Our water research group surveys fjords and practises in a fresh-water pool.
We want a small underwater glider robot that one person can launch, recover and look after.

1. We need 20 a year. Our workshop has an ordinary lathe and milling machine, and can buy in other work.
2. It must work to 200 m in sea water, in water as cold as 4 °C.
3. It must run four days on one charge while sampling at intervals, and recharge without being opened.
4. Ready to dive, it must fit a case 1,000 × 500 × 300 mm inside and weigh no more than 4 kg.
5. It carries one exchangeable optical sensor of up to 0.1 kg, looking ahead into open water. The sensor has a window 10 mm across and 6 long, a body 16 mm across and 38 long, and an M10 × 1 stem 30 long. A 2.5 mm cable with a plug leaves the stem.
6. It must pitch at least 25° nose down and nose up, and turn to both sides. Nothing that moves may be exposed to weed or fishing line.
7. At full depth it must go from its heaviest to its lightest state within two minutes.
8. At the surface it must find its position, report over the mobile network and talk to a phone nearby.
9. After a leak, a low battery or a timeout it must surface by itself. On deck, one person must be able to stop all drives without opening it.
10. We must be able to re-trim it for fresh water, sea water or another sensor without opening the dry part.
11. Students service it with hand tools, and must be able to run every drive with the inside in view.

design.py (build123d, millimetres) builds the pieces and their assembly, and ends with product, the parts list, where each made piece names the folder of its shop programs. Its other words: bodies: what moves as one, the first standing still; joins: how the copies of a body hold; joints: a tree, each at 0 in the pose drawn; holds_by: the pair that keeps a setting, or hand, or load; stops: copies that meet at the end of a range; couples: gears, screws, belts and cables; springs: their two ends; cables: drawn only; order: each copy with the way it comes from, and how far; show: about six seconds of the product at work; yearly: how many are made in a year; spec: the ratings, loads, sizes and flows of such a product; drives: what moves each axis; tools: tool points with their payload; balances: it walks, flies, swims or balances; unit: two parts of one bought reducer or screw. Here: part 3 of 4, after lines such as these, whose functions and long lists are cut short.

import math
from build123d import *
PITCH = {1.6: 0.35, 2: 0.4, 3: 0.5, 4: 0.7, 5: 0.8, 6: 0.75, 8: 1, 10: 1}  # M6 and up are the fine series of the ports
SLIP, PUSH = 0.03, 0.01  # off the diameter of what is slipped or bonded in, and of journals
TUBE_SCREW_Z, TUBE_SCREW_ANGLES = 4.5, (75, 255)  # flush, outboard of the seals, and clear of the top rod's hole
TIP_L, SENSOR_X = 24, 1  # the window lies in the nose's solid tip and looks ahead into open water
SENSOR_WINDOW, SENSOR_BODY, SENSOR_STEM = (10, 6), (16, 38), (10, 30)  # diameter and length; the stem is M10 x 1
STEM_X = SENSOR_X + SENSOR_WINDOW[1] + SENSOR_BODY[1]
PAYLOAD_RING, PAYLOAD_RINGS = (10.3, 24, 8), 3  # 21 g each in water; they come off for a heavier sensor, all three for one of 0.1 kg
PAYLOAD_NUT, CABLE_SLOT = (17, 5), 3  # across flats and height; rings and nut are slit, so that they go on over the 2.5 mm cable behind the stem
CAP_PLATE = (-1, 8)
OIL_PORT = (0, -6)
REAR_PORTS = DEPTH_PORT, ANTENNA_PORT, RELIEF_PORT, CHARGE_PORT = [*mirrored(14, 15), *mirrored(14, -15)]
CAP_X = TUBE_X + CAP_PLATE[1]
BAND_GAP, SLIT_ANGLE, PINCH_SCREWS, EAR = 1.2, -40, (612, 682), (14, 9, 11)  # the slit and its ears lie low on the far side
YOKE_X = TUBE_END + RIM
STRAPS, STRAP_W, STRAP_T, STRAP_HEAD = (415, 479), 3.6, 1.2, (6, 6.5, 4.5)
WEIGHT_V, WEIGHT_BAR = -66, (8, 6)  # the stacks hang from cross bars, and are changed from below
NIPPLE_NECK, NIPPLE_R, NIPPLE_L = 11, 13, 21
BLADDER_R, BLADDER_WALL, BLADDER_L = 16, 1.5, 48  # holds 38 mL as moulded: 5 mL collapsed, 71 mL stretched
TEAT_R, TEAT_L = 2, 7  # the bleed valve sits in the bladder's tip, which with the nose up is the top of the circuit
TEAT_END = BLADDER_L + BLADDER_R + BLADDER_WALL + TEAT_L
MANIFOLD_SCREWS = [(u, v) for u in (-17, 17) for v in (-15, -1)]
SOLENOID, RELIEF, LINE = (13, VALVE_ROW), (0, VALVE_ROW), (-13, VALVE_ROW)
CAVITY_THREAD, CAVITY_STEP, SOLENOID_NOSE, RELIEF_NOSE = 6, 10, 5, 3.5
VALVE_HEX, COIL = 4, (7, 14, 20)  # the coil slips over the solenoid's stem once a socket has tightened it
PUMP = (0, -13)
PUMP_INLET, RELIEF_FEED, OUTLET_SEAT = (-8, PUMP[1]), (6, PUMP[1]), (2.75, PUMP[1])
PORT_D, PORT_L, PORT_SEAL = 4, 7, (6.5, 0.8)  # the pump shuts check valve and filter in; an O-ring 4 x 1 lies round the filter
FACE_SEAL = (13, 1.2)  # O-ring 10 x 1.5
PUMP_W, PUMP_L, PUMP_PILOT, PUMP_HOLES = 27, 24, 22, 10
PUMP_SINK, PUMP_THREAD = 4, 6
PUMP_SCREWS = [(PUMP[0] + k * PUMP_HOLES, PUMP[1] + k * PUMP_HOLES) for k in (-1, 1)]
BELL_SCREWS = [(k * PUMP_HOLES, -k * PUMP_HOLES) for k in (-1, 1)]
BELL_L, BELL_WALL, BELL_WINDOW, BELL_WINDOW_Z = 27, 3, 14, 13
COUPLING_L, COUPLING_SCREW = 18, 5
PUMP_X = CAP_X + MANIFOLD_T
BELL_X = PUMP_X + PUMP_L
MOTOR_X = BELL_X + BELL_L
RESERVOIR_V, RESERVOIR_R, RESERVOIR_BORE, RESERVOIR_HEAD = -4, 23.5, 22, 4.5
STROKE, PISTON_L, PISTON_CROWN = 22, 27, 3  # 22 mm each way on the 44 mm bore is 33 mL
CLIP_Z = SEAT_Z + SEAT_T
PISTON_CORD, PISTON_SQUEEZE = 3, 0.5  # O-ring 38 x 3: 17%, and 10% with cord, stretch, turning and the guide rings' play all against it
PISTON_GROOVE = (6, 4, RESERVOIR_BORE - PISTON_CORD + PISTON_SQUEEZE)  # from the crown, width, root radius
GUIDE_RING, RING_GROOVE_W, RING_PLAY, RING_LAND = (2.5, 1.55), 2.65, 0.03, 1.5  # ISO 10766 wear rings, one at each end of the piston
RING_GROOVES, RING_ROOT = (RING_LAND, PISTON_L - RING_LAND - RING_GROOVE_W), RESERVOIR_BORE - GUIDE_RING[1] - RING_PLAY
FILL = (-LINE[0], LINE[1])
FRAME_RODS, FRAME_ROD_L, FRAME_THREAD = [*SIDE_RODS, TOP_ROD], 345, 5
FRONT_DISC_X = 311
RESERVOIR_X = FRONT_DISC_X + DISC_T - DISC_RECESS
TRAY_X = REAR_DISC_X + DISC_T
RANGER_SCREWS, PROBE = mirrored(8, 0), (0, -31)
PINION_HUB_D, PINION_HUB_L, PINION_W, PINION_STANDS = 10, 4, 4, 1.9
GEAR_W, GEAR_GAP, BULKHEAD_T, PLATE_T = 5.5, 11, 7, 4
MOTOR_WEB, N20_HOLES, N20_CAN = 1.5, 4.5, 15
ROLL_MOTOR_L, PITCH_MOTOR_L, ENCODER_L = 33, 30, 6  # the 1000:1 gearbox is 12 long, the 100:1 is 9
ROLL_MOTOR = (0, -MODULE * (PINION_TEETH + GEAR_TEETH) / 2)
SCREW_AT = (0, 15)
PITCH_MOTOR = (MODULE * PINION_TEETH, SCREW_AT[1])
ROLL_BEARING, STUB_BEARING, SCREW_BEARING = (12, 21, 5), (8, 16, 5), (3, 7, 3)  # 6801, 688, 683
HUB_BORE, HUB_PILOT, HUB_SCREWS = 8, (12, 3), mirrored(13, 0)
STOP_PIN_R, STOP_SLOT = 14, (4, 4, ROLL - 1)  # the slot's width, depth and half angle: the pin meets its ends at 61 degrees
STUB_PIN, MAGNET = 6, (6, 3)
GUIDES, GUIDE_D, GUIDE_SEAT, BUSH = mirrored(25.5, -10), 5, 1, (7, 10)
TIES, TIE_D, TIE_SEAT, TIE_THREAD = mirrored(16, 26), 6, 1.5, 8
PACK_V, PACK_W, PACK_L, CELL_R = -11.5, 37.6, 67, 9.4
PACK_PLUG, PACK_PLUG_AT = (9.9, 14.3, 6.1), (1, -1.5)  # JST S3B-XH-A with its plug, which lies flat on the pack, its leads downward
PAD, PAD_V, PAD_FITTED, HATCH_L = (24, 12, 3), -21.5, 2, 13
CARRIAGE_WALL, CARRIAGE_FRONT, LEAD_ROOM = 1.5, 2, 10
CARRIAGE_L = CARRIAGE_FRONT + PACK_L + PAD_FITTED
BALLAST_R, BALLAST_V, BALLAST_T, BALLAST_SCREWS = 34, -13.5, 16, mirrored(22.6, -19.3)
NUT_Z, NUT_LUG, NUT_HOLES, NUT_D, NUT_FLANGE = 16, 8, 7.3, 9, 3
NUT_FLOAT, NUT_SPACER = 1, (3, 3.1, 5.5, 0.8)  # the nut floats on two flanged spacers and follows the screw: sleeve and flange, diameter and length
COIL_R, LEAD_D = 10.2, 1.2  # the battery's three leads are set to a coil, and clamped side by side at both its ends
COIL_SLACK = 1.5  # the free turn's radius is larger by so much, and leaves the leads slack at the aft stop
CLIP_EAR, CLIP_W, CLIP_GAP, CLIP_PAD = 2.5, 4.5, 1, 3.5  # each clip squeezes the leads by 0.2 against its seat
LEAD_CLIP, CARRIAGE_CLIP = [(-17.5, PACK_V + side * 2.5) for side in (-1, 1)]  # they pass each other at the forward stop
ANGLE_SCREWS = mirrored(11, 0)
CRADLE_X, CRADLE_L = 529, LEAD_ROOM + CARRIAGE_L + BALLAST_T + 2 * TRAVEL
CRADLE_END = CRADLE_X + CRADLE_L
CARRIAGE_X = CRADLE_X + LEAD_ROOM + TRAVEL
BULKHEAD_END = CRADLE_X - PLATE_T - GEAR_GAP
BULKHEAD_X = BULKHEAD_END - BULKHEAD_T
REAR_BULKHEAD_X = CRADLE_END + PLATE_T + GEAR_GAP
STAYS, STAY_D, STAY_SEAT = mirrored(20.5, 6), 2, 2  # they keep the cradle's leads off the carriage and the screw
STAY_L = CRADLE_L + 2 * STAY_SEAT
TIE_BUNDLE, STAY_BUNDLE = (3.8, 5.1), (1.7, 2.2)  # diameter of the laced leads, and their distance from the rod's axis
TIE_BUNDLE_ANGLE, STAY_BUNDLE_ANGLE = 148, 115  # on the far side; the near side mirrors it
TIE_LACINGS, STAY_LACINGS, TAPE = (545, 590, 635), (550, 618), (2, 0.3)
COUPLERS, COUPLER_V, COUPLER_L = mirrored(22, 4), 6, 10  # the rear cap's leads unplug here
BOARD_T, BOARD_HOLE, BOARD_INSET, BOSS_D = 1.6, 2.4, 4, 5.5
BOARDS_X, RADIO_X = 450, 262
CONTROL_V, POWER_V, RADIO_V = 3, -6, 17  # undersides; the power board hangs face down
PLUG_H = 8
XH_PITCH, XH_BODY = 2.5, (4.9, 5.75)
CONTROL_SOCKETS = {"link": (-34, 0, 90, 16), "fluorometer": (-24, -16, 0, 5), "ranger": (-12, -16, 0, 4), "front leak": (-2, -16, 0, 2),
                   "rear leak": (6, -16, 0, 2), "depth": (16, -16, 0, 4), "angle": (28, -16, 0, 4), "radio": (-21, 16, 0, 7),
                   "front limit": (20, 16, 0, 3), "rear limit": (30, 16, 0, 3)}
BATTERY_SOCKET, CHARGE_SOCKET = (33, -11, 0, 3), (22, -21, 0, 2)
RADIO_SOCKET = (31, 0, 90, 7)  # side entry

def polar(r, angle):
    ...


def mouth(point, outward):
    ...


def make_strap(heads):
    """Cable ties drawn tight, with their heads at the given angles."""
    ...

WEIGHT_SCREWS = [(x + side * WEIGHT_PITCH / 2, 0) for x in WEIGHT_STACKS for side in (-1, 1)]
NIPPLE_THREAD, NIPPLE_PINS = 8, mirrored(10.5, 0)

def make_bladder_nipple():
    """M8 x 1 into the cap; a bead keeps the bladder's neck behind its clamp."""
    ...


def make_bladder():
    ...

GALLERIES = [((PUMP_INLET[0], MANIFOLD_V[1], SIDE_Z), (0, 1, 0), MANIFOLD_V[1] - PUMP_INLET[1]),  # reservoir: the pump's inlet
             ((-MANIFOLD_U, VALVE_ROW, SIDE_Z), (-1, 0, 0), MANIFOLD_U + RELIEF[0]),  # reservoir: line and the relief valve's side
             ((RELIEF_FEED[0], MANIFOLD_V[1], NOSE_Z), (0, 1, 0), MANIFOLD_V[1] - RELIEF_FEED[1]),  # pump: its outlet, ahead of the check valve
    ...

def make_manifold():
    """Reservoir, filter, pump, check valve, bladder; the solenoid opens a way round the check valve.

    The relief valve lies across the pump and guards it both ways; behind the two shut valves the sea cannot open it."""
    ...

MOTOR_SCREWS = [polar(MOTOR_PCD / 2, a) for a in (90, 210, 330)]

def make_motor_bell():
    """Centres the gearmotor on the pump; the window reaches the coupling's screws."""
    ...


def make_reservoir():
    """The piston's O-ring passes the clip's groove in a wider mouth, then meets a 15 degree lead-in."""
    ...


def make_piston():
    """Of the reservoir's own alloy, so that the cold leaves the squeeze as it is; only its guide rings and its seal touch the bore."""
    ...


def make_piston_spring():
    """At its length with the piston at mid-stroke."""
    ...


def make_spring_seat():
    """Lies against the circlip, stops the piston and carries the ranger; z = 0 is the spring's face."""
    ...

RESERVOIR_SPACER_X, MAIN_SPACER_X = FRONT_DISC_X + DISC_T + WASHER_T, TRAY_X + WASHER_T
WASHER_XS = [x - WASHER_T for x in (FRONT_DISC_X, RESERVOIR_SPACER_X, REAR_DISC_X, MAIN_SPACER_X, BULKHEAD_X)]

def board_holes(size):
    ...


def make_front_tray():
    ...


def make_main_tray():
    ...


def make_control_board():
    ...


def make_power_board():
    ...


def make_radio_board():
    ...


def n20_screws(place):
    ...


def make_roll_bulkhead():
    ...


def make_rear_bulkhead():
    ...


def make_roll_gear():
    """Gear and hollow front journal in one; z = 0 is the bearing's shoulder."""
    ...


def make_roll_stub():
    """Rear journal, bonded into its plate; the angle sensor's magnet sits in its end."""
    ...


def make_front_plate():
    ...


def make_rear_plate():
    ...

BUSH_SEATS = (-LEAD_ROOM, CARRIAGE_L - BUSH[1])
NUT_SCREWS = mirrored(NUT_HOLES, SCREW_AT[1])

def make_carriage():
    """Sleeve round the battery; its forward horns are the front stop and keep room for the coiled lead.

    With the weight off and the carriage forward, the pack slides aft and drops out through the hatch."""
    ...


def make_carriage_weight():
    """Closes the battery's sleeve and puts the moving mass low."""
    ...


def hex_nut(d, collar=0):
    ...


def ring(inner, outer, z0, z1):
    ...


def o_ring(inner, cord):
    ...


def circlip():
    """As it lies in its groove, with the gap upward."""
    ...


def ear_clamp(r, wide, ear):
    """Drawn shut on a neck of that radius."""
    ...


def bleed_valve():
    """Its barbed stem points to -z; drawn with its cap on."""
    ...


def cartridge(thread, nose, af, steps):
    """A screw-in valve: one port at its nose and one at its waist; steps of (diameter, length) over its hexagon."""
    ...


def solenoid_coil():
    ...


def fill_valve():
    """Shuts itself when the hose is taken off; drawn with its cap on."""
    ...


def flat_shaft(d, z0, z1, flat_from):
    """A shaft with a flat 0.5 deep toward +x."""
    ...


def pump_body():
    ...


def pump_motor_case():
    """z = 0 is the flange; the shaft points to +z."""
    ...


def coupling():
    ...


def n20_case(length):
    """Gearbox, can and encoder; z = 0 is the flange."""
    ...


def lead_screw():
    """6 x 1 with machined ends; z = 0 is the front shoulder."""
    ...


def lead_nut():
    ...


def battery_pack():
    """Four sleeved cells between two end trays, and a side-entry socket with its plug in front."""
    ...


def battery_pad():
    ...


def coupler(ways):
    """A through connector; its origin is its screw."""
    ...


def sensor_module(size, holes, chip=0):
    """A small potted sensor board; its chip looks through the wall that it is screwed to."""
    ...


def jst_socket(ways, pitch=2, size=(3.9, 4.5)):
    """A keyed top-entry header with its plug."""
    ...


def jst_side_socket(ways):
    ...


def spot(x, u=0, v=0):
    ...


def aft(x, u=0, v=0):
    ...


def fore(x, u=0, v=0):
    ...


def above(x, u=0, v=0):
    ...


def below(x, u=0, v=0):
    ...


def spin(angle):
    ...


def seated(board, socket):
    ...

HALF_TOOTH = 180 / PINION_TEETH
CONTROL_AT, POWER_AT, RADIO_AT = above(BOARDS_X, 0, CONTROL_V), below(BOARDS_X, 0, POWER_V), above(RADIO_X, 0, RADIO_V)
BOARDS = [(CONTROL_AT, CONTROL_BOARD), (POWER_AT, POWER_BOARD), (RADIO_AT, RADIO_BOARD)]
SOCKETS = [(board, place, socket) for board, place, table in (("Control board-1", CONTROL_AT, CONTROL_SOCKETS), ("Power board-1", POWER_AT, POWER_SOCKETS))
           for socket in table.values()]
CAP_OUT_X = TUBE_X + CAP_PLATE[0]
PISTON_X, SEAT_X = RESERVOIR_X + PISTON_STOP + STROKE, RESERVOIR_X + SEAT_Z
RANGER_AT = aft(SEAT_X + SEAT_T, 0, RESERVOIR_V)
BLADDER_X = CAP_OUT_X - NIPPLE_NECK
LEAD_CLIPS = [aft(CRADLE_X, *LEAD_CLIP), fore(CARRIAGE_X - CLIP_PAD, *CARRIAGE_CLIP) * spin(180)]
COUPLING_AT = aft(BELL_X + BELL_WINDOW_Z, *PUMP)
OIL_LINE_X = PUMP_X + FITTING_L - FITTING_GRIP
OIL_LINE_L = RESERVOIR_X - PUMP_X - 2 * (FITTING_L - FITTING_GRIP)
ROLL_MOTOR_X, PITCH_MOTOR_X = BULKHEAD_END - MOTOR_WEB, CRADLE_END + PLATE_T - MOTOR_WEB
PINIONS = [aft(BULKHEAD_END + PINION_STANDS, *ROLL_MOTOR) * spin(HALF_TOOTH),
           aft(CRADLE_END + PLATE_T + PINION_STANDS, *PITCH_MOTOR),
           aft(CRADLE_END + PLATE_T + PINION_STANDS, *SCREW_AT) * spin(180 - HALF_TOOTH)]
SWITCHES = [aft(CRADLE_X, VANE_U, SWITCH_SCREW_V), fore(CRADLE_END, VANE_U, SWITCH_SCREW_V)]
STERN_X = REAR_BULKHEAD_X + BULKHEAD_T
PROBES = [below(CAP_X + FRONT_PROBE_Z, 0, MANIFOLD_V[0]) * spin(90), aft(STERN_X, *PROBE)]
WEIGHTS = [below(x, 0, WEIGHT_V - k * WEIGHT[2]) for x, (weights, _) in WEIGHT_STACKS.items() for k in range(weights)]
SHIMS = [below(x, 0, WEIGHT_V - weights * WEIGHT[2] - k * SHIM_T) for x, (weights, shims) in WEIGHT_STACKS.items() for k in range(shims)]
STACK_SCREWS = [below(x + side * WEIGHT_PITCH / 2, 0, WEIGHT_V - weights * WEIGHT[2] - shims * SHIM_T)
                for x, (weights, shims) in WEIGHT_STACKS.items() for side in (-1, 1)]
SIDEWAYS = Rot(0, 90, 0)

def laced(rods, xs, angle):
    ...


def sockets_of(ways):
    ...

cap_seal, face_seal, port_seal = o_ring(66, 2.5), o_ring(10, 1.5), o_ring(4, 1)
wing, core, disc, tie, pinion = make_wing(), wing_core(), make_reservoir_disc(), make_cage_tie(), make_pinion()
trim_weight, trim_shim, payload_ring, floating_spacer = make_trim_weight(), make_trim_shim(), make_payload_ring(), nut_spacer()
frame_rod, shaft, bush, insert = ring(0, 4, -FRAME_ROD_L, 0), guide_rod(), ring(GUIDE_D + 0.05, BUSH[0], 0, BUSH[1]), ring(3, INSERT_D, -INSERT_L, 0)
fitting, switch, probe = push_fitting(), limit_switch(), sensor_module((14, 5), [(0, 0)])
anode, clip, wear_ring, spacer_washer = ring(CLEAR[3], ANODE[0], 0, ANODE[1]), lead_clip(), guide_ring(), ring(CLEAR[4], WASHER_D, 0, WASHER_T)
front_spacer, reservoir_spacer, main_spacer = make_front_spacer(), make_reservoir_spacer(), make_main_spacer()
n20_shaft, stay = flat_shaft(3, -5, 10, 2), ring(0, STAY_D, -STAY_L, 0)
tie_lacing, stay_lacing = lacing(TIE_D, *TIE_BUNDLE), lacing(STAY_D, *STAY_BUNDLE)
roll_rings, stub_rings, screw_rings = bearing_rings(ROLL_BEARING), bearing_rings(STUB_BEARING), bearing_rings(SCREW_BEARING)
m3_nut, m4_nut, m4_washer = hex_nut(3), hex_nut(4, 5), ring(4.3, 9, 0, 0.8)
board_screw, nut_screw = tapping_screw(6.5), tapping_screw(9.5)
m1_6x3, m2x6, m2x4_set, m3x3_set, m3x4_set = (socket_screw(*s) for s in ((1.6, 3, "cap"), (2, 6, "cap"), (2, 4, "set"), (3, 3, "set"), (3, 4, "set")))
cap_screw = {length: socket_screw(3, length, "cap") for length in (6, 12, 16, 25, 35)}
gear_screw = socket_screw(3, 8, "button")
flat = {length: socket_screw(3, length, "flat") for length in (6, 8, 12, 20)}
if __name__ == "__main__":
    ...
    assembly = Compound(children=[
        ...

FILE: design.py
        *[below(x, u, WEIGHT_V) * insert for x, u in WEIGHT_SCREWS],  # Pod insert
        *[place * cap_screw[16] for place in STACK_SCREWS],  # Weight screw
        aft(STRAPS[0]) * make_strap((85, 205)),  # Front strap-1
        aft(STRAPS[1]) * make_strap((170,)),  # Rear strap-1
        aft(CAP_OUT_X, *OIL_PORT) * make_bladder_nipple(),  # Bladder nipple-1
        aft(BLADDER_X, *OIL_PORT) * make_bladder(),  # Bladder-1
        aft(BLADDER_X - 4, *OIL_PORT) * ear_clamp(NIPPLE_R + BLADDER_WALL, 6, (6, 3.5)),  # Bladder clamp-1
        fore(BLADDER_X - TEAT_END, *OIL_PORT) * bleed_valve(),  # Bleed valve-1
        aft(BLADDER_X - TEAT_END + 3.2, *OIL_PORT) * ear_clamp(TEAT_R + BLADDER_WALL, 5, (3.5, 2.5)),  # Teat clamp-1
        *[aft(x, *OIL_PORT) * face_seal for x in (CAP_OUT_X + FACE_SEAL[1] / 2, CAP_X - FACE_SEAL[1] / 2)],  # Oil port seal
        aft(CAP_X) * make_manifold(),  # Manifold-1
        *[aft(PUMP_X, *p) * cap_screw[25] for p in MANIFOLD_SCREWS],  # Manifold screw
        *[aft(CAP_X) * mouth(point, outward) * m3x3_set for point, outward, _ in GALLERIES],  # Gallery plug
        aft(PUMP_X, *SOLENOID) * cartridge(8, SOLENOID_NOSE, 10, [(COIL[0], COIL[2] - 2), (4, 6.5)]),  # Solenoid valve-1
        aft(PUMP_X + VALVE_HEX, *SOLENOID) * solenoid_coil(),  # Solenoid coil-1
        aft(PUMP_X + VALVE_HEX + COIL[2], *SOLENOID) * hex_nut(4),  # Coil nut-1
        aft(PUMP_X, *RELIEF) * cartridge(6, RELIEF_NOSE, 8, [(7, 10)]),  # Relief valve-1
        aft(PUMP_X - PORT_L, *PUMP) * ring(1.5, PORT_D - SLIP, 0, PORT_L - 0.1),  # Check valve-1
        aft(PUMP_X - PORT_L, *PUMP_INLET) * ring(2.5, PORT_D - SLIP, 0, PORT_L - 0.1),  # Filter-1
        aft(PUMP_X - PORT_SEAL[1] / 2, *PUMP_INLET) * port_seal,  # Pump seal-1
        aft(PUMP_X - FACE_SEAL[1] / 2, *OUTLET_SEAT) * face_seal,  # Outlet seal-1
        aft(PUMP_X, *PUMP) * pump_body(),  # Pump-1
        aft(BELL_X, *PUMP) * flat_shaft(4, -10, 11, 4),  # Pump shaft-1
        *[aft(BELL_X - PUMP_SINK, *p) * cap_screw[25] for p in PUMP_SCREWS],  # Pump screw
        aft(BELL_X, *PUMP) * make_motor_bell(),  # Motor bell-1
        *[aft(MOTOR_X, *PUMP) * Pos(*p) * cap_screw[35] for p in BELL_SCREWS],  # Bell screw
        fore(MOTOR_X, *PUMP) * pump_motor_case(),  # Pump motor-1
        fore(MOTOR_X, *PUMP) * spin(180) * flat_shaft(4, -8, 13, 5),  # Pump motor shaft-1
        *[fore(MOTOR_X - BELL_WALL, *PUMP) * Pos(*p) * m2x6 for p in MOTOR_SCREWS],  # Pump motor screw
        COUPLING_AT * coupling(),  # Coupling-1
        *[COUPLING_AT * Pos(5.5, 0, side * COUPLING_SCREW) * SIDEWAYS * m3x4_set for side in (-1, 1)],  # Coupling screw
        *[place * fitting for place in (aft(PUMP_X, *LINE), fore(RESERVOIR_X, *LINE))],  # Line fitting
        aft(OIL_LINE_X, *LINE) * ring(2.5, 4, 0, OIL_LINE_L),  # Oil line-1
        aft(RESERVOIR_X, 0, RESERVOIR_V) * make_reservoir(),  # Reservoir-1
        fore(RESERVOIR_X, *FILL) * fill_valve(),  # Fill valve-1
        aft(RESERVOIR_X + CLIP_Z, 0, RESERVOIR_V) * circlip(),  # Piston clip-1
        aft(PISTON_X, 0, RESERVOIR_V) * make_piston(),  # Piston-1
        aft(PISTON_X + PISTON_GROOVE[0] + PISTON_GROOVE[1] / 2, 0, RESERVOIR_V) * o_ring(38, PISTON_CORD),  # Piston seal-1
        *[aft(PISTON_X + z + RING_GROOVE_W / 2, 0, RESERVOIR_V) * wear_ring for z in RING_GROOVES],  # Guide ring
        aft(PISTON_X + PISTON_CROWN, 0, RESERVOIR_V) * make_piston_spring(),  # Piston spring-1
        aft(SEAT_X, 0, RESERVOIR_V) * make_spring_seat(),  # Spring seat-1

        *[place * disc for place in (aft(FRONT_DISC_X), fore(TRAY_X))],  # Reservoir disc
        RANGER_AT * sensor_module((21, 10), RANGER_SCREWS, 3.5),  # Piston ranger-1
        *[RANGER_AT * Pos(*p, 2) * m2x6 for p in RANGER_SCREWS],  # Ranger screw
        *[place * probe for place in PROBES],  # Leak probe
        *[place * Pos(0, 0, 2) * m2x6 for place in PROBES],  # Probe screw
        *[aft(CAP_X - FRAME_THREAD + FRAME_ROD_L, *p) * frame_rod for p in FRAME_RODS],  # Frame rod
        *[aft(BULKHEAD_END, *p) * m4_washer for p in FRAME_RODS],  # Frame washer
        *[aft(BULKHEAD_END + 0.8, *p) * m4_nut for p in FRAME_RODS],  # Frame nut
        above(RADIO_X) * make_front_tray(),  # Front tray-1
        above(BOARDS_X) * make_main_tray(),  # Main tray-1
        *[aft(CAP_X, *p) * front_spacer for p in FRAME_RODS],  # Front spacer
        *[aft(RESERVOIR_SPACER_X, *p) * reservoir_spacer for p in FRAME_RODS],  # Reservoir spacer
        *[aft(MAIN_SPACER_X, *p) * main_spacer for p in FRAME_RODS],  # Main spacer
        *[aft(x, *p) * spacer_washer for x in WASHER_XS for p in FRAME_RODS],  # Spacer washer
        CONTROL_AT * make_control_board(),  # Control board-1
        POWER_AT * make_power_board(),  # Power board-1
        RADIO_AT * make_radio_board(),  # Radio board-1
        *[place * Pos(*p, BOARD_T) * board_screw for place, size in BOARDS for p in board_holes(size)],  # Board screw
        *sockets_of(2),  # Socket 2 way
        *sockets_of(3),  # Socket 3 way
        *sockets_of(4),  # Socket 4 way
        *sockets_of(5),  # Socket 5 way
        *sockets_of(6),  # Socket 6 way
        *sockets_of(7),  # Socket 7 way
        *sockets_of(8),  # Socket 8 way
        *sockets_of(16),  # Socket 16 way
        seated(POWER_AT, BATTERY_SOCKET) * jst_socket(BATTERY_SOCKET[3], XH_PITCH, XH_BODY),  # Battery socket-1
        seated(POWER_AT, CHARGE_SOCKET) * jst_socket(CHARGE_SOCKET[3], XH_PITCH, XH_BODY),  # Charge socket-1
        seated(RADIO_AT, RADIO_SOCKET) * jst_side_socket(RADIO_SOCKET[3]),  # Radio socket-1
        aft(BULKHEAD_X) * make_roll_bulkhead(),  # Roll bulkhead-1
        fore(STERN_X) * make_rear_bulkhead(),  # Rear bulkhead-1
        *[aft(BULKHEAD_END - TIE_SEAT, *p) * tie for p in TIES],  # Cage tie
        *[end(x, *p) * cap_screw[12] for end, x in ((fore, BULKHEAD_X), (aft, STERN_X)) for p in TIES],  # Tie screw
        fore(BULKHEAD_END) * roll_rings[0],  # Roll bearing inner-1
        fore(BULKHEAD_END) * roll_rings[1],  # Roll bearing outer-1
        aft(REAR_BULKHEAD_X) * stub_rings[0],  # Stub bearing inner-1
        aft(REAR_BULKHEAD_X) * stub_rings[1],  # Stub bearing outer-1
        aft(ROLL_MOTOR_X, *ROLL_MOTOR) * n20_case(ROLL_MOTOR_L),  # Roll motor-1
        aft(ROLL_MOTOR_X, *ROLL_MOTOR) * spin(HALF_TOOTH) * n20_shaft,  # Roll motor shaft-1
        aft(PITCH_MOTOR_X, *PITCH_MOTOR) * n20_case(PITCH_MOTOR_L),  # Pitch motor-1
        aft(PITCH_MOTOR_X, *PITCH_MOTOR) * n20_shaft,  # Pitch motor shaft-1
        *[aft(x + MOTOR_WEB, *p) * m1_6x3 for x, place in ((ROLL_MOTOR_X, ROLL_MOTOR), (PITCH_MOTOR_X, PITCH_MOTOR)) for p in n20_screws(place)],  # Gearmotor screw
        *[place * pinion for place in PINIONS],  # Pinion
        *[place * Pos(PINION_HUB_D / 2, 0, PINION_HUB_L / 2) * SIDEWAYS * m2x4_set for place in PINIONS],  # Pinion screw
        aft(BULKHEAD_END) * make_roll_gear(),  # Roll gear-1
        aft(BULKHEAD_END) * ring(HUB_BORE - 1, HUB_BORE - SLIP, -ROLL_BEARING[2], GEAR_GAP + PLATE_T),  # Cable bush-1
        aft(BULKHEAD_END - STOP_SLOT[1] + 0.5, 0, STOP_PIN_R) * ring(0, 3, 0, 14),  # Stop pin-1
        *[aft(CRADLE_X, *p) * gear_screw for p in HUB_SCREWS],  # Gear screw
        aft(CRADLE_X - PLATE_T) * make_front_plate(),  # Front plate-1
        fore(CRADLE_END + PLATE_T) * make_rear_plate(),  # Rear plate-1
        aft(CRADLE_END + PLATE_T) * make_roll_stub(),  # Roll stub-1
        fore(REAR_BULKHEAD_X + STUB_BEARING[2]) * ring(0, MAGNET[0], 0, MAGNET[1]),  # Angle magnet-1
        aft(STERN_X) * sensor_module((27, 12), ANGLE_SCREWS, 5),  # Angle sensor-1
        *[aft(STERN_X + 2, *p) * m2x6 for p in ANGLE_SCREWS],  # Angle sensor screw
        aft(STERN_X, *COUPLERS[0]) * coupler(4),  # Depth coupler-1
        aft(STERN_X, *COUPLERS[1]) * coupler(2),  # Charge coupler-1
        *[aft(STERN_X + 2, *p) * m2x6 for p in COUPLERS],  # Coupler screw
        *[place * tie_lacing for place in laced(TIES, TIE_LACINGS, TIE_BUNDLE_ANGLE)],  # Tie lacing
        *[aft(CRADLE_END + STAY_SEAT, *p) * stay for p in STAYS],  # Lead stay
        *[place * stay_lacing for place in laced(STAYS, STAY_LACINGS, STAY_BUNDLE_ANGLE)],  # Stay lacing
        *[aft(CRADLE_X, *p) * shaft for p in GUIDES],  # Guide rod
        *[end(x, *p) * flat[8] for end, x in ((fore, CRADLE_X - PLATE_T), (aft, CRADLE_END + PLATE_T)) for p in GUIDES],  # Guide screw
        *[place * screw_rings[0] for place in (fore(CRADLE_X, *SCREW_AT), aft(CRADLE_END, *SCREW_AT))],  # Screw bearing inner
        *[place * screw_rings[1] for place in (fore(CRADLE_X, *SCREW_AT), aft(CRADLE_END, *SCREW_AT))],  # Screw bearing outer
        aft(CRADLE_X, *SCREW_AT) * spin(180 - HALF_TOOTH) * lead_screw(),  # Lead screw-1
        aft(CARRIAGE_X + NUT_Z, *SCREW_AT) * lead_nut(),  # Lead nut-1
        *[fore(CARRIAGE_X + NUT_Z, *p) * floating_spacer for p in NUT_SCREWS],  # Lead nut spacer
        *[fore(CARRIAGE_X + NUT_Z - NUT_SPACER[1] - NUT_SPACER[3], *p) * nut_screw for p in NUT_SCREWS],  # Lead nut screw
        *[place * clip for place in LEAD_CLIPS],  # Lead clip
        LEAD_CLIPS[0] * Pos(0, 0, CLIP_EAR) * m2x6,  # Lead clip screw-1
        LEAD_CLIPS[1] * Pos(0, 0, CLIP_EAR) * board_screw,  # Carriage clip screw-1
        *[place * switch for place in SWITCHES],  # Limit switch
        *[place * Pos(0, 0, 2) * m2x6 for place in SWITCHES],  # Switch screw
        aft(CARRIAGE_X) * make_carriage(),  # Carriage-1
        *[aft(CARRIAGE_X + z, *p) * bush for z in BUSH_SEATS for p in GUIDES],  # Bush
        aft(CARRIAGE_X + CARRIAGE_FRONT, 0, PACK_V) * battery_pack(),  # Battery-1
        aft(CARRIAGE_X + CARRIAGE_L) * make_carriage_weight(),  # Carriage weight-1
        aft(CARRIAGE_X + CARRIAGE_L, 0, PAD_V) * battery_pad(),  # Battery pad-1
        *[aft(CARRIAGE_X + CARRIAGE_L, *p) * insert for p in BALLAST_SCREWS],  # Carriage insert
        *[aft(CARRIAGE_X + CARRIAGE_L + BALLAST_T, *p) * flat[20] for p in BALLAST_SCREWS],  # Carriage screw
    ])


# ================================================================ Product
AFT, FORE, RISE, SINK, NEAR, FAR = [1, 0, 0], [-1, 0, 0], [0, 0, 1], [0, 0, -1], [0, -1, 0], [0, 1, 0]


def copies(name, *numbers):
    return [f"{name}-{n}" for n in numbers]


def made(name, material, finish, **more):
    return {name: {"folder": name.lower().replace(" ", "_"), "material": material, "finish": finish, **more}}


def unit(name, grams, finish, **more):
    return {"bought": name, "grams": grams, "finish": finish, **more}


def steel(standard, finish="stainless steel"):
    return {"bought": standard, "material": "stainless steel 316", "finish": finish}


def nitrile(size):
    return {"bought": f"ORING {size}", "material": "rubber NBR", "finish": "black rubber"}


def thread(d, start, end, male=False):
    return {"male": male, "d": d, "pitch": PITCH[d], "from": list(start), "to": list(end)}


def shank(d, length):
    return [thread(d, (0, 0, 0), (0, 0, -length), True)]


def put(*names, way=None, travel=25, **more):
    pieces = [n for name in names for n in ([name] if isinstance(name, str) else name)]
    return {"put": pieces, **({"from": way, "travel": travel} if way else {}), **more}


def outward(place):
    """The way in which a pinion's set screw comes out."""
    return list(Plane(place).x_dir)


ALLOY, ACETAL, BRASS, POLYCARBONATE = "aluminium 6061-T6", "acetal (POM)", "brass C360", "PC"
BLACK = "#17181a plastic"
PUMP_NAME = "miniature reversible axial piston oil pump 0.1 mL/rev 30 bar, inlet 0.8 bar absolute"
PUMP_MOTOR_NAME = "brushless gear motor 22 mm 12 V 15 W with Hall sensors and 14:1 planetary gearhead"
ROLL_MOTOR_NAME = "N20 gear motor 12 V 1000:1 with encoder"
PITCH_MOTOR_NAME = "N20 gear motor 12 V 100:1 with encoder"
SCREW_NAME = "miniature lead screw 6 x 1 with machined ends and flanged nut"
N20_THREADS = [thread(1.6, (*p, 0), (*p, -2.2)) for p in n20_screws((0, 0))]
SOCKET_WAYS = sorted({socket[3] for _, _, socket in SOCKETS})
SOCKET_COPIES = [(f"Socket {ways} way-{n}", board) for ways in SOCKET_WAYS
                 for n, board in enumerate([b for b, _, s in SOCKETS if s[3] == ways], 1)]
SOCKET_COPIES += [("Battery socket-1", "Power board-1"), ("Charge socket-1", "Power board-1"), ("Radio socket-1", "Radio board-1")]


def sockets_on(board):
    return [name for name, home in SOCKET_COPIES if home == board]


PIECES = {
    **made("Hull tube", ALLOY, "#e3cb1e paint"),
    **made("Front cap", ALLOY, "aluminium", threads=[thread(8, (*OIL_PORT, CAP_PLATE[0]), (*OIL_PORT, CAP_PLATE[1])),
                                                     *[thread(4, (*p, CAP_PLATE[1]), (*p, CAP_PLATE[1] - FRAME_THREAD)) for p in FRAME_RODS]]),
    **made("Rear cap", ALLOY, "aluminium"),
    **made("Nose", "PA12", BLACK),
    **made("Nose float", "foam", "#d9d2b0 plastic"),  # rigid PVC foam, 200 kg/m3
    **made("Aft band", "PA12", BLACK),
    **made("Wing", "PA12", BLACK),
    **made("Tail yoke", "PA12", BLACK),
    **made("Fin", POLYCARBONATE, BLACK),
    **made("Pod", "PA12", BLACK),
    **made("Trim weight", BRASS, "brass"),
    **made("Trim shim", BRASS, "brass"),
    **made("Payload ring", BRASS, "brass"),
    **made("Payload nut", BRASS, "brass", threads=[thread(10, (0, 0, 0), (0, 0, PAYLOAD_NUT[1]))]),
    **made("Bladder nipple", ALLOY, "aluminium", threads=[thread(8, (0, 0, 2), (0, 0, NIPPLE_THREAD), True)]),
    **made("Bladder", "rubber NBR", "black rubber"),
    **made("Manifold", ALLOY, "aluminium"),
    **made("Motor bell", ALLOY, "aluminium"),
    **made("Reservoir", ALLOY, "aluminium"),
    **made("Piston", ALLOY, "aluminium"),
    **made("Piston spring", "spring steel", "blackened steel"),
    **made("Spring seat", ALLOY, "aluminium"),
    **made("Reservoir disc", ACETAL, "white plastic"),
    **made("Front tray", "PA12", "grey plastic"),
    **made("Main tray", "PA12", "grey plastic"),
    **made("Front spacer", ALLOY, "aluminium"),
    **made("Reservoir spacer", ALLOY, "aluminium"),
    **made("Main spacer", ALLOY, "aluminium"),
    **made("Control board", "FR4", "green"),
    **made("Power board", "FR4", "green"),
    **made("Radio board", "FR4", "green"),
    **made("Roll bulkhead", ACETAL, "white plastic"),
    **made("Rear bulkhead", ACETAL, "white plastic"),
    **made("Cage tie", ALLOY, "aluminium"),
    **made("Roll gear", ALLOY, "aluminium"),
    **made("Pinion", BRASS, "brass"),
    **made("Roll stub", ALLOY, "aluminium"),
    **made("Front plate", ALLOY, "aluminium"),
    **made("Rear plate", ALLOY, "aluminium"),
    **made("Carriage", "PA12", "grey plastic"),
    **made("Carriage weight", BRASS, "brass"),
    "Cap seal": nitrile("66x2.5"), "Oil port seal": nitrile("10x1.5"), "Outlet seal": nitrile("10x1.5"), "Pump seal": nitrile("4x1"),
    "Piston seal": nitrile("38x3"),  # 60 Shore A, for low friction
    "Guide ring": unit("split PTFE wear ring 44 x 2.5 x 1.55, ISO 10766", 1.1, "white plastic", material="PTFE", flexible=True),
    "Wing core": unit("two-part closed-cell polyurethane foam 240 kg/m3, 300 m", 13, "#d9d2b0 plastic", material="foam"),
    "Front strap": unit("two cable ties 3.6 x 150, joined", 1.5, BLACK, material="PA6", flexible=True),
    "Rear strap": unit("cable tie 3.6 x 300", 1.4, BLACK, material="PA6", flexible=True),
    "Bladder clamp": unit("stepless ear clamp 30 x 6", 4, "stainless steel", material="stainless steel 316", flexible=True),
    "Teat clamp": unit("stepless ear clamp 7 x 5", 0.8, "stainless steel", material="stainless steel 316", flexible=True),
    "Bleed valve": unit("self-closing bleed valve with 4 mm barb and cap", 1.5, "stainless steel", material="stainless steel 316"),
    "Fluorometer": unit("miniature chlorophyll fluorometer 5 V 0.1 W, M10 x 1 stem with cable and plug, 300 m", 30, "black plastic",
                        threads=[thread(10, (0, 0, STEM_X - SENSOR_X), (0, 0, STEM_X - SENSOR_X + SENSOR_STEM[1]), True)]),
    "Sensor connector": unit("sealed 4-pin bulkhead connector with plug and O-ring, M10, 300 m", 12, "black", threads=shank(10, 9)),
    "Antenna": unit("potted LTE, GNSS and Bluetooth film antenna 70 x 22 x 1.5 with flat lead and cable, 300 m", 5, BLACK),
    "Antenna connector": unit("sealed 3-way coaxial bulkhead connector with plug and O-ring, M10, 300 m", 11, "black", threads=shank(10, 9)),
    "Anode": unit("zinc anode 16 x 8 with centre hole", 11, "zinc", material="zinc"),
    "Depth sensor": unit("depth and temperature sensor 30 bar 3.3 V I2C, M10 bulkhead with O-ring", 8, "black", threads=shank(10, 9)),
    "Charging connector": unit("sealed 2-pin bulkhead connector 3 A with cap and O-ring, M10, 300 m", 10, "black", threads=shank(10, 9)),
    "Hull relief valve": unit("pressure relief valve 0.7 bar whose knurled plunger unscrews as the vacuum port, M10 bulkhead with O-ring, 300 m", 10, "black",
                              threads=shank(10, 9)),
    "Solenoid valve": unit("cartridge solenoid valve 2/2 normally closed 30 bar, M8 x 1, with seals", 12, "stainless steel",
                           threads=[*shank(8, CAVITY_THREAD - 1), thread(4, (0, 0, VALVE_HEX + COIL[2] - 2), (0, 0, VALVE_HEX + COIL[2] + 4.5), True)]),
    "Solenoid coil": unit("slip-on solenoid coil 12 V 2 W", 16, "black"),
    "Fill valve": unit("self-closing fill and bleed valve M5 with cap and sealing ring, 30 bar", 3, "nickel", threads=shank(5, 4)),
    "Piston clip": unit("internal circlip DIN 472 45 x 1.75", 6, "blackened steel", material="spring steel", flexible=True),
    "Relief valve": unit("cartridge relief valve 26 bar both ways, M6 x 0.75, with seals", 5, "stainless steel", threads=shank(6, CAVITY_THREAD - 1)),
    "Check valve": unit("cartridge check valve 4 x 7 with its own O-ring, opens at 1 bar, 30 bar", 0.4, "stainless steel"),
    "Filter": unit("cartridge filter screen 4 x 7, 40 micron", 0.3, "stainless steel"),
    "Pump": unit(PUMP_NAME, 65, "dark grey", threads=[thread(3, (*p, PUMP_L), (*p, PUMP_L - 10)) for p in BELL_SCREWS]),
    "Pump shaft": unit(PUMP_NAME, 2, "stainless steel", material="stainless steel 420"),
    "Pump motor": unit(PUMP_MOTOR_NAME, 105, "stainless steel", threads=[thread(2, (*p, 0), (*p, -4)) for p in MOTOR_SCREWS]),
    "Pump motor shaft": unit(PUMP_MOTOR_NAME, 2, "steel"),
    "Coupling": unit("flexible beam coupling 12 x 18, bores 4 and 4", 4.5, "aluminium",
                     threads=[thread(3, (6, 0, k * COUPLING_SCREW), (2, 0, k * COUPLING_SCREW)) for k in (-1, 1)]),
    "Line fitting": unit("high-pressure push-in fitting M5 for 4 mm tube, with sealing ring, 30 bar", 3, "nickel", threads=shank(5, 4)),
    "Oil line": unit("nylon tube 4 x 2.5, 30 bar", 1, "#d8a030 plastic", material="PA6"),
    "Piston ranger": unit("time-of-flight distance sensor module 3.3 V I2C", 1, "blue plastic"),
    "Angle sensor": unit("magnetic angle sensor module 3.3 V I2C", 1.5, "blue plastic"),
    "Leak probe": unit("two-contact leak probe", 0.4, "blue plastic"),
    "Limit switch": unit("slotted optical limit switch 3.3 V", 0.6, "black plastic"),
    "Roll motor": unit(ROLL_MOTOR_NAME, 12, "steel", threads=N20_THREADS), "Roll motor shaft": unit(ROLL_MOTOR_NAME, 0.8, "steel"),
    "Pitch motor": unit(PITCH_MOTOR_NAME, 11, "steel", threads=N20_THREADS), "Pitch motor shaft": unit(PITCH_MOTOR_NAME, 0.8, "steel"),
    "Lead screw": unit(SCREW_NAME, 23, "stainless steel"), "Lead nut": unit(SCREW_NAME, 5, "brass"),
    "Guide rod": unit(f"ground stainless shaft 5 h6 x {CRADLE_L + 2 * GUIDE_SEAT}, both ends tapped M3", 22, "stainless steel",
                      threads=[thread(3, (0, 0, z), (0, 0, z + k * 7)) for z, k in ((-GUIDE_SEAT, 1), (CRADLE_L + GUIDE_SEAT, -1))]),
    "Lead nut spacer": unit("flanged spacer sleeve 2.3 x 3 x 3.1", 0.2, "brass"),
    "Lead clip": unit("nylon clamping saddle for three 1.2 mm leads, 1 mm high inside", 0.1, "black plastic", material="PA6"),
    "Bush": unit("polymer sleeve bush 5 x 7 x 10", 0.3, "#d8c878 plastic", material="PA6"),
    "Cable bush": unit("nylon cable bush 7 x 8 x 20", 0.3, "black plastic", material="PA6"),
    "Battery": unit("Li-ion pack 4S1P 18650 14.4 V 3.5 Ah with protection board, fuse, thermistor and keyed side-entry XH socket with plug", 200, "#2a62b8 plastic"),
    "Battery pad": unit("self-adhesive foam pad 24 x 12 x 3", 0.1, "black rubber", material="foam"),
    "Depth coupler": unit("JST PH 4-way keyed through connector with fixing ear and plugs, 2 A", 0.9, "white plastic"),
    "Charge coupler": unit("JST PH 2-way keyed through connector with fixing ear and plugs, 2 A", 0.7, "white plastic"),
    **{name: unit("waxed lacing tape 2 x 0.3", 0.02, "white plastic", material="PA6", flexible=True) for name in ("Tie lacing", "Stay lacing")},
    "Spacer washer": unit("small washer ISO 7092 M4", 0.14, "stainless steel", material="stainless steel 316"),
    "Lead stay": steel(f"ROD {STAY_D}x{STAY_L}"),
    **{f"Socket {ways} way": unit(f"JST PH {ways}-way header with plug, 2 A", 0.1 * ways, "white plastic") for ways in SOCKET_WAYS},
    "Battery socket": unit("JST XH 3-way header with plug, 3 A", 0.6, "white plastic"),
    "Charge socket": unit("JST XH 2-way header with plug, 3 A", 0.4, "white plastic"),
    "Radio socket": unit("JST PH 7-way side-entry header with plug, 2 A", 0.7, "white plastic"),
    **{f"{name} {part}": {"bought": f"BEARING {number}"} for part in ("inner", "outer")
       for name, number in (("Roll bearing", 6801), ("Stub bearing", 688), ("Screw bearing", 683))},
    "Angle magnet": {"bought": "MAGNET 6x3"},  # magnetised across its diameter
    **{name: {"bought": "INSERT M3x4"} for name in ("Pod insert", "Carriage insert", "Sensor insert")},
    "Frame rod": {"bought": f"ROD M4x{FRAME_ROD_L}", "material": ALLOY, "finish": "aluminium"},
    "Stop pin": steel("ISO2338 3x14"), "Frame washer": steel("ISO7089 M4"), "Frame nut": steel("ISO10511 M4"),
    "Tube screw": steel("ISO10642 M3x6"), "Nose top screw": steel("ISO4762 M3x6", "black"), "Nose keel screw": steel("ISO10642 M3x6", "black"),
    "Sensor screw": steel("ISO4026 M3x6", "black"), "Anode screw": steel("ISO4762 M3x12"), "Coil nut": steel("ISO4032 M4"),
    "Band screw": steel("ISO4762 M3x16"), "Band nut": steel("ISO4032 M3", "black"), "Pinch screw": steel("ISO4762 M3x12", "black"),
    "Pinch nut": steel("ISO4032 M3", "black"), "Yoke top screw": steel("ISO4762 M3x6", "black"), "Yoke keel screw": steel("ISO7380 M3x6", "black"),
    "Fin screw": steel("ISO10642 M3x12", "black"), "Fin nut": steel("ISO4032 M3", "black"), "Weight screw": steel("ISO4762 M3x16"),
    "Yoke bolt": steel("ISO4762 M3x16", "black"),
    "Manifold screw": steel("ISO4762 M3x25"), "Gallery plug": steel("ISO4026 M3x3"), "Pump screw": steel("ISO4762 M3x25"),
    "Bell screw": steel("ISO4762 M3x35"), "Coupling screw": steel("ISO4026 M3x4"), "Tie screw": steel("ISO4762 M3x12"),
    "Gearmotor screw": steel("ISO4762 M1.6x3"), "Pinion screw": steel("ISO4026 M2x4"), "Gear screw": steel("ISO7380 M3x8"),
    "Guide screw": steel("ISO10642 M3x8"), "Carriage screw": steel("ISO10642 M3x20"),
    "Board screw": steel("TAPPING 2.2x6.5"), "Carriage clip screw": steel("TAPPING 2.2x6.5"), "Lead nut screw": steel("TAPPING 2.2x9.5"),
    **{name: steel("ISO4762 M2x6") for name in ("Pump motor screw", "Ranger screw", "Probe screw", "Angle sensor screw", "Switch screw", "Coupler screw", "Lead clip screw")},
}

BODIES = {
    "hull": ["Hull tube-1"],
    "pump rotor": ["Pump shaft-1", "Pump motor shaft-1", "Coupling-1", *copies("Coupling screw", 1, 2)],
    "piston": ["Piston-1", "Piston seal-1", *copies("Guide ring", 1, 2)],
    "cradle": ["Roll gear-1", "Cable bush-1", "Stop pin-1", "Front plate-1", "Rear plate-1", "Roll stub-1", "Angle magnet-1", "Roll bearing inner-1", "Stub bearing inner-1",
               "Pitch motor-1", "Lead clip-1", "Lead clip screw-1", *copies("Gearmotor screw", 3, 4), *copies("Guide screw", 1, 2, 3, 4), *copies("Stay lacing", 1, 2, 3, 4),
               *[c for name in ("Gear screw", "Guide rod", "Lead stay", "Screw bearing outer", "Limit switch", "Switch screw") for c in copies(name, 1, 2)]],
    "roll pinion": ["Roll motor shaft-1", "Pinion-1", "Pinion screw-1"],
    "pitch pinion": ["Pitch motor shaft-1", "Pinion-2", "Pinion screw-2"],
    "screw": ["Lead screw-1", "Pinion-3", "Pinion screw-3", *copies("Screw bearing inner", 1, 2)],
    "carriage": ["Carriage-1", "Battery-1", "Battery pad-1", "Carriage weight-1", "Lead nut-1", "Lead clip-2", "Carriage clip screw-1", *copies("Bush", 1, 2, 3, 4),
                 *[c for name in ("Lead nut spacer", "Lead nut screw", "Carriage insert", "Carriage screw") for c in copies(name, 1, 2)]],
}

GALLERY_PLUGS = copies("Gallery plug", *range(1, len(GALLERIES) + 1))
WASHER_SETS = [copies("Spacer washer", *range(3 * k + 1, 3 * k + 4)) for k in range(len(WASHER_XS))]
POD_INSERTS = copies("Pod insert", *range(1, len(WEIGHT_SCREWS) + 1))
# Inside the hull every screw in metal or in a plain nut, the set screws too, goes in with medium thread locker.
# Outside they go in with jointing compound, which also fills the gap between each cap's collar and the tube. Each anode guards its own cap's bare threads,
# and its screw goes in dry, so that it makes contact.
JOINS = [
    *[[f"Wing core-{n}", f"Wing-{n}", "glue"] for n in (1, 2)], ["Antenna-1", "Fin-1", "glue"],
    ["Nose float-1", "Nose-1", "glue"], ["Bladder clamp-1", "Bladder-1", "clamp"], ["Bladder-1", "Bladder nipple-1", "clamp"],
    ["Teat clamp-1", "Bladder-1", "clamp"], ["Bladder-1", "Bleed valve-1", "clamp"],
    *[[f"{end} tray-1", f"{end} spacer-{n}", "glue"] for end in ("Front", "Main") for n in (1, 2)],  # elastic, as the nylon shrinks more in the cold
    *[[c, "Manifold-1", "glue"] for c in GALLERY_PLUGS],  # anaerobic thread sealant
    ["Aft band-1", "Hull tube-1", "clamp"],
    *[[strap, held, "tie"] for strap in ("Front strap-1", "Rear strap-1") for held in ("Hull tube-1", "Pod-1")],
    *[[c, "Pod-1", "press"] for c in POD_INSERTS], ["Sensor insert-1", "Nose-1", "press"],  # knurled, and melted in
    *[[c, "Carriage-1", "press"] for c in copies("Carriage insert", 1, 2)],  # knurled, and melted in
    *[[c, "Carriage-1", "glue"] for c in copies("Bush", 1, 2, 3, 4)],  # the epoxy cures with the bushes on their rods
    ["Battery pad-1", "Carriage weight-1", "glue"],
    *[[f"Tie lacing-{n + 1}", f"Cage tie-{n // len(TIE_LACINGS) + 1}", "tie"] for n in range(2 * len(TIE_LACINGS))],
    *[[f"Stay lacing-{n + 1}", f"Lead stay-{n // len(STAY_LACINGS) + 1}", "tie"] for n in range(2 * len(STAY_LACINGS))],
    *[[socket, board, "solder"] for socket, board in SOCKET_COPIES],
    ["Roll bearing outer-1", "Roll bulkhead-1", "press"],
    ["Stub bearing outer-1", "Rear bulkhead-1", "press"],
    ["Screw bearing outer-1", "Front plate-1", "press"], ["Screw bearing outer-2", "Rear plate-1", "press"],
    ["Cable bush-1", "Roll gear-1", "glue"], ["Stop pin-1", "Roll gear-1", "press"],
    ["Roll stub-1", "Rear plate-1", "glue"], ["Angle magnet-1", "Roll stub-1", "glue"],
]

ORDER = [
    put("Front cap-1"),
    put(copies("Cap seal", 1, 2), way=AFT),
    put("Oil port seal-1", "Sensor connector-1", way=FORE), put("Anode-1", way=FORE), put("Anode screw-1", way=FORE),
    put("Bladder nipple-1", way=FORE), put("Bladder-1", way=FORE), put("Bladder clamp-1", way=FORE, travel=90),
    put("Teat clamp-1", way=FORE), put("Bleed valve-1", way=FORE),
    {"group": "engine", "steps": [
        put("Manifold-1"),
        *[put(plug, way=[0, *gallery[1][:2]]) for plug, gallery in zip(GALLERY_PLUGS, GALLERIES)],
        put("Solenoid valve-1", way=AFT), put("Check valve-1", "Filter-1", "Relief valve-1", "Line fitting-1", way=AFT),
        put("Solenoid coil-1", way=AFT, travel=30), put("Coil nut-1", way=AFT), put("Leak probe-1", way=SINK), put("Probe screw-1", way=SINK),
        put("Pump seal-1", "Outlet seal-1", way=AFT), put("Pump-1", "Pump shaft-1", way=AFT, travel=30), put(copies("Pump screw", 1, 2), way=AFT, travel=35),
        {"group": "pump drive", "steps": [
            put("Motor bell-1"), put("Pump motor-1", "Pump motor shaft-1", way=AFT), put(copies("Pump motor screw", 1, 2, 3), way=FORE, travel=35),
            put("Coupling-1", way=FORE, travel=30), put("Coupling screw-2", way=FAR)]},
        put("@pump drive", way=AFT), put(copies("Bell screw", 1, 2), way=AFT, travel=100), put("Coupling screw-1", way=FAR)]},
    put("Oil port seal-2", way=AFT), put("@engine", way=AFT), put(copies("Manifold screw", 1, 2, 3, 4), way=AFT, travel=140),
    put("Oil line-1", way=AFT), put(copies("Frame rod", 1, 2, 3), way=AFT),
    {"group": "radio", "steps": [
        put("Radio board-1"), put("Radio socket-1", way=RISE), put("Front tray-1", way=SINK), put(copies("Board screw", 9, 10, 11, 12), way=RISE),
        put(copies("Front spacer", 1, 2), way=AFT, travel=125)]},
    put("@radio", way=AFT, travel=350), put("Front spacer-3", way=AFT, travel=350),
    put(WASHER_SETS[0], way=AFT, travel=220), put("Reservoir disc-1", way=AFT, travel=220), put(WASHER_SETS[1], way=AFT, travel=220),
    {"group": "reservoir", "steps": [
        put("Piston-1"), put("Piston seal-1", "Guide ring-1", way=FORE), put("Guide ring-2", way=AFT), put("Reservoir-1", way=FORE, travel=65),
        put("Piston spring-1", way=AFT, travel=60), put("Spring seat-1", way=AFT), put("Piston clip-1", way=AFT),
        put("Piston ranger-1", way=AFT), put(copies("Ranger screw", 1, 2), way=AFT), put("Line fitting-2", "Fill valve-1", way=FORE)]},
    put("@reservoir", way=AFT, travel=230), put(copies("Reservoir spacer", 1, 2, 3), way=AFT, travel=220),
    put(WASHER_SETS[2], way=AFT, travel=140), put("Reservoir disc-2", way=AFT, travel=140), put(WASHER_SETS[3], way=AFT, travel=140),
    {"group": "electronics", "steps": [
        put("Control board-1"), put(sockets_on("Control board-1"), way=RISE), put("Main tray-1", way=SINK), put(copies("Board screw", 1, 2, 3, 4), way=RISE),
        {"group": "power", "steps": [put("Power board-1"), put(sockets_on("Power board-1"), way=SINK)]},
        put("@power", way=SINK), put(copies("Board screw", 5, 6, 7, 8), way=SINK), put(copies("Main spacer", 1, 2), way=AFT, travel=105)]},
    put("@electronics", way=AFT, travel=140), put("Main spacer-3", way=AFT, travel=140), put(WASHER_SETS[4], way=AFT),
    {"group": "roll drive", "steps": [
        put("Roll bulkhead-1"), put("Roll bearing outer-1", "Roll bearing inner-1", way=AFT), put("Roll motor-1", "Roll motor shaft-1", way=FORE),
        put(copies("Gearmotor screw", 1, 2), way=AFT), put("Pinion-1", way=AFT), put("Pinion screw-1", way=outward(PINIONS[0]), travel=35),
        put(copies("Cage tie", 1, 2), way=AFT), put(copies("Tie screw", 1, 2), way=FORE)]},
    put("@roll drive", way=AFT, travel=45), put(copies("Frame washer", 1, 2, 3), way=AFT), put(copies("Frame nut", 1, 2, 3), way=AFT),
    # The oil circuit, dry until now, is closed. With the solenoid open it is evacuated on both sides of the pump, at the fill valve and at the bleed valve.
    # Then, nose up, degassed oil goes in at the fill valve, which is the lowest point, and is pumped through sump, line, manifold and bladder
    # until it leaves the bleed valve, the highest, without bubbles. The pump runs it back and forth to clear the solenoid's way, and the charge is set by weight.
    {"group": "cradle", "steps": [
        put("Roll gear-1"), put("Stop pin-1", "Cable bush-1", way=FORE), put("Front plate-1", way=AFT), put(copies("Gear screw", 1, 2), way=AFT),
        put("Screw bearing outer-1", "Screw bearing inner-1", way=AFT), put("Limit switch-1", "Lead clip-1", way=AFT),
        put("Switch screw-1", "Lead clip screw-1", way=AFT),
        put(copies("Guide rod", 1, 2), copies("Lead stay", 1, 2), way=AFT), put(copies("Guide screw", 1, 2), way=FORE),
        {"group": "carriage", "steps": [
            put("Carriage-1"), put("Lead clip-2", way=FORE), put("Carriage clip screw-1", way=FORE), put(copies("Bush", 1, 2), way=FORE),
            put(copies("Bush", 3, 4), copies("Carriage insert", 1, 2), way=AFT),
            put("Battery-1", way=AFT, travel=85), {"group": "weight", "steps": [put("Carriage weight-1"), put("Battery pad-1", way=FORE)]},
            put("@weight", way=AFT), put(copies("Carriage screw", 1, 2), way=AFT),
            put("Lead screw-1", "Lead nut-1", way=FORE, travel=140), put(copies("Lead nut spacer", 1, 2), way=FORE, travel=60),
            put(copies("Lead nut screw", 1, 2), way=FORE, travel=60)]},
        put("@carriage", way=AFT, travel=155),
        {"group": "pitch drive", "steps": [
            put("Rear plate-1"), put("Roll stub-1", way=AFT), put("Angle magnet-1", way=AFT), put("Screw bearing outer-2", "Screw bearing inner-2", way=FORE),
            put("Limit switch-2", way=FORE), put("Switch screw-2", way=FORE), put("Pitch motor-1", "Pitch motor shaft-1", way=FORE),
            put(copies("Gearmotor screw", 3, 4), way=AFT), put("Pinion-2", way=AFT), put("Pinion screw-2", way=outward(PINIONS[1]))]},
        put("@pitch drive", way=AFT, travel=50), put(copies("Guide screw", 3, 4), way=AFT),
        put("Pinion-3", way=AFT), put("Pinion screw-3", way=outward(PINIONS[2])), put(copies("Stay lacing", 1, 2, 3, 4), in_place="tied")]},
    put("@cradle", way=AFT, travel=190),
    {"group": "stern", "steps": [
        put("Rear bulkhead-1"), put("Stub bearing outer-1", "Stub bearing inner-1", way=FORE),
        put("Angle sensor-1", "Leak probe-2", "Depth coupler-1", "Charge coupler-1", way=AFT),
        put(copies("Angle sensor screw", 1, 2), copies("Coupler screw", 1, 2), "Probe screw-2", way=AFT)]},
    put("@stern", way=AFT), put(copies("Tie screw", 3, 4), way=AFT), put(copies("Tie lacing", 1, 2, 3, 4, 5, 6), in_place="tied"),
    put("Hull tube-1", way=AFT, travel=540), put("Aft band-1", way=AFT, travel=145),
    {"group": "rear cap", "steps": [
        put("Rear cap-1"), put(copies("Cap seal", 3, 4), way=FORE),
        put("Depth sensor-1", "Antenna connector-1", "Charging connector-1", "Hull relief valve-1", way=AFT), put("Anode-2", way=AFT), put("Anode screw-2", way=AFT)]},
    put("@rear cap", way=AFT), *[put(copies("Tube screw", n, n + 2), way=[0, *polar(1, angle)]) for n, angle in enumerate(TUBE_SCREW_ANGLES, 1)],
    {"group": "nose", "steps": [
        put("Nose-1"), put("Sensor insert-1", way=SINK), put("Nose float-1", way=AFT, travel=175),
        {"group": "sensor", "steps": [  # each goes sideways over the cable, and then along it onto the stem
            put("Fluorometer-1"), *[put(f"Payload ring-{n + 1}", path=[[SENSOR_STEM[1] + 5, 0, 0], [0, 0, -20]]) for n in range(PAYLOAD_RINGS)],
            put("Payload nut-1", path=[[15, 0, 0], [0, 0, -20]])]},
        put("@sensor", way=AFT, travel=175), put("Sensor screw-1", way=SINK)]},
    put("@nose", way=FORE, travel=90), put("Nose top screw-1", way=RISE), put("Nose keel screw-1", way=SINK),
    put(copies("Pinch nut", 1, 2), path=[[0, *polar(6, 90 + SLIT_ANGLE)], [0, 30, 0]]), put(copies("Pinch screw", 1, 2), way=[0, *polar(1, SLIT_ANGLE - 90)]),
    *[step for n, side in ((1, NEAR), (2, FAR)) for step in (
        {"group": f"wing {n}", "steps": [put(f"Wing-{n}"), put(f"Wing core-{n}", in_place="poured")]}, put(f"@wing {n}", way=side))],
    put(copies("Band nut", 1, 2, 3, 4), way=SINK), put(copies("Band screw", 1, 2, 3, 4), way=RISE),
    put("Tail yoke-1", way=AFT, travel=50), put("Yoke top screw-1", way=RISE), put("Yoke keel screw-1", way=SINK),
    put(copies("Yoke bolt", 1, 2, 3, 4), way=AFT),
    {"group": "fin", "steps": [put("Fin-1"), put("Antenna-1", way=FAR)]},
    put("@fin", way=RISE, travel=160), put(copies("Fin nut", 1, 2, 3, 4), way=FAR), put(copies("Fin screw", 1, 2, 3, 4), way=NEAR),
    {"group": "pod", "steps": [put("Pod-1"), put(POD_INSERTS, way=SINK)]},

    put("@pod", way=SINK), put("Front strap-1", "Rear strap-1", in_place="tied"),
    *[put(f"Trim weight-{n + 1}", way=SINK) for n in range(len(WEIGHTS))], *[put(f"Trim shim-{n + 1}", way=SINK) for n in range(len(SHIMS))],
    put(copies("Weight screw", *range(1, len(STACK_SCREWS) + 1)), way=SINK),
]


def lead(d, finish, *stops):
    """A cable through stops (x, u, v, direction); a fifth item names the body where it is not the hull."""
    return {"d": d, "finish": finish, "through": [[stop[4] if len(stop) > 4 else "hull", spot(*stop[:3]), stop[3]] for stop in stops]}


def on_control(name):
    """The plug of that name, entered from above."""
    x, y = CONTROL_SOCKETS[name][:2]
    return BOARDS_X + x, y, CONTROL_V + BOARD_T + PLUG_H, SINK


def on_power(socket):
    """A plug of the power board, entered from below."""
    return BOARDS_X + socket[0], -socket[1], POWER_V - BOARD_T - PLUG_H, RISE


def lane(x0, x1, u, v, body="hull"):
    way = AFT if x1 > x0 else FORE
    return (x0, u, v, way, body), (x1, u, v, way, body)


def journal(u, v):
    """Forward through the hollow journal, where the leads twist."""
    return (CRADLE_X - 1, u, v, FORE, "cradle"), (BULKHEAD_X + 1, u, v, FORE)


def battery_lead(finish, side):
    """From its plug round to the clip on the carriage, one free turn that opens and closes with the pitch travel, and the clip on the cradle."""
    r, moving_x, fixed_x = COIL_R + LEAD_D * side, CARRIAGE_X - CLIP_PAD - CLIP_GAP / 2, CRADLE_X + CLIP_GAP / 2
    pin_x, pin_u, pin_v = CARRIAGE_X + CARRIAGE_FRONT - PACK_PLUG[2] / 2, PACK_PLUG_AT[0] + 2.5 * side, PACK_V + PACK_PLUG_AT[1] - PACK_PLUG[1] / 2
    coil = [(moving_x + (fixed_x - moving_x) * k / 5, COIL_SLACK + polar(r + COIL_SLACK, angle)[0], PACK_V + polar(r + COIL_SLACK, angle)[1],
             [-0.5, *polar(1, angle - 90)], "carriage" if k < 3 else "cradle") for k, angle in enumerate(range(90, -91, -60), 1)]
    through = lambda x, clip, body: [(x, -r, clip[1] + k * CLIP_W / 2, RISE, body) for k in (-1, 1)]
    x, u, v, way = on_power(BATTERY_SOCKET)
    return lead(LEAD_D, finish, (pin_x, pin_u, pin_v, SINK, "carriage"), (pin_x, (pin_u - r) / 2, pin_v - (pin_u + r) / 2, NEAR, "carriage"),
                (pin_x, -r, pin_v, RISE, "carriage"), *through(moving_x, CARRIAGE_CLIP, "carriage"), *coil, *through(fixed_x, LEAD_CLIP, "cradle"),
                (CRADLE_X + 3.5, -r / 2, PACK_V + r - 2, [0, 1, 0.6], "cradle"), *journal(0, PACK_V + r),
                (BULKHEAD_X - 8, u / 2 + 1.3 * side, -11, [0, 0.4, -1]), (BULKHEAD_X - 17, u + 1.3 * side, -24 + side, FORE), (x + XH_PITCH * side, u, v, way))


def on_stay(side, x):
    """From x forward along a lead stay; side is 1 for the far one."""
    du, dv = polar(STAY_BUNDLE[1], STAY_BUNDLE_ANGLE)
    return lane(x, CRADLE_X + 15, side * (STAYS[1][0] + du), STAYS[1][1] + dv, "cradle")


def on_tie(side, place):
    """Forward through both bulkheads' notches, laced to a cage tie between them; place is the lead's angle in the bundle."""
    (du, dv), (eu, ev) = polar(TIE_BUNDLE[1], TIE_BUNDLE_ANGLE), polar(1.1, place)
    u, v = side * (TIES[1][0] + du + eu), TIES[1][1] + dv + ev
    return (*lane(STERN_X, REAR_BULKHEAD_X, u - 4.5 * side, v), *lane(TIE_LACINGS[-1] + 10, TIE_LACINGS[0] - 5, u, v),
            *lane(BULKHEAD_END, BULKHEAD_X, u - 4.5 * side, v))


def from_coupler(side, pin=0):
    u, v = side * COUPLERS[1][0], COUPLERS[1][1] + COUPLER_V + 2.25
    return (STERN_X + 5, u + pin, v, RISE), (STERN_X + 7.5, side * 14 + 0.7 * pin, 24 + 0.7 * pin, [0, -side, 0.7])


def pigtail(d, finish, port, pin=0):
    """From a port of the rear cap to the coupler on its side; the loop lets the cap come out by 60 mm."""
    x, (u, v), side = STERN_X + COUPLER_L, port, math.copysign(1, port[0])
    return lead(d, finish, (YOKE_X - 9, u + pin, v, FORE), (x + 10, side * 7, 0.8 * v + pin, [0, -side, -v / 40]), (x + 9, pin, v / 2 - 10, SINK),
                (x + 8, side * 11, -24 + pin, [0, side, 0]), (x + 7, side * 23 - pin, -8, RISE), (x + 6, side * 22 - pin, 4, RISE),
                (x, side * COUPLERS[1][0] - pin, COUPLERS[1][1] + COUPLER_V, FORE))


def coax(socket, side, place, notch_u):
    """From the antenna's connector, where it unplugs, in a loop to a cage tie and on through the top notches to its socket on the radio board."""
    (x, y), (u, v), pin = socket, ANTENNA_PORT, socket[1] / 5
    return lead(1.1, WIRE, (YOKE_X - 9, u + pin, v, FORE), (YOKE_X - 15, 9 + pin, 0, SINK), (YOKE_X - 16, pin, -22 - pin, NEAR),
                (YOKE_X - 18, pin - 8, -4, RISE), (STERN_X + 14, side * 4 + pin, 21, [-0.6, 0.3 * side, 1]), *on_tie(side, place),
                *lane(TRAY_X + 40, FRONT_DISC_X - 2, notch_u, 31.5), (RADIO_X - 10, y + side * 2, 23, FORE), (RADIO_X + x, y, RADIO_V + BOARD_T + 1.8, FORE))


def charge_lead(finish, pin):
    x, u, v, way = on_power(CHARGE_SOCKET)
    return lead(1.2, finish, *from_coupler(1, pin), *on_tie(1, 45 * pin), (BULKHEAD_X - 9, 17 + 0.7 * pin, 14, SINK),
                (BULKHEAD_X - 9, 19 + 0.7 * pin, -14, SINK), (BULKHEAD_X - 24, u + 0.7 * pin, -23, FORE), (x + pin * XH_PITCH / 2, u, v, way))
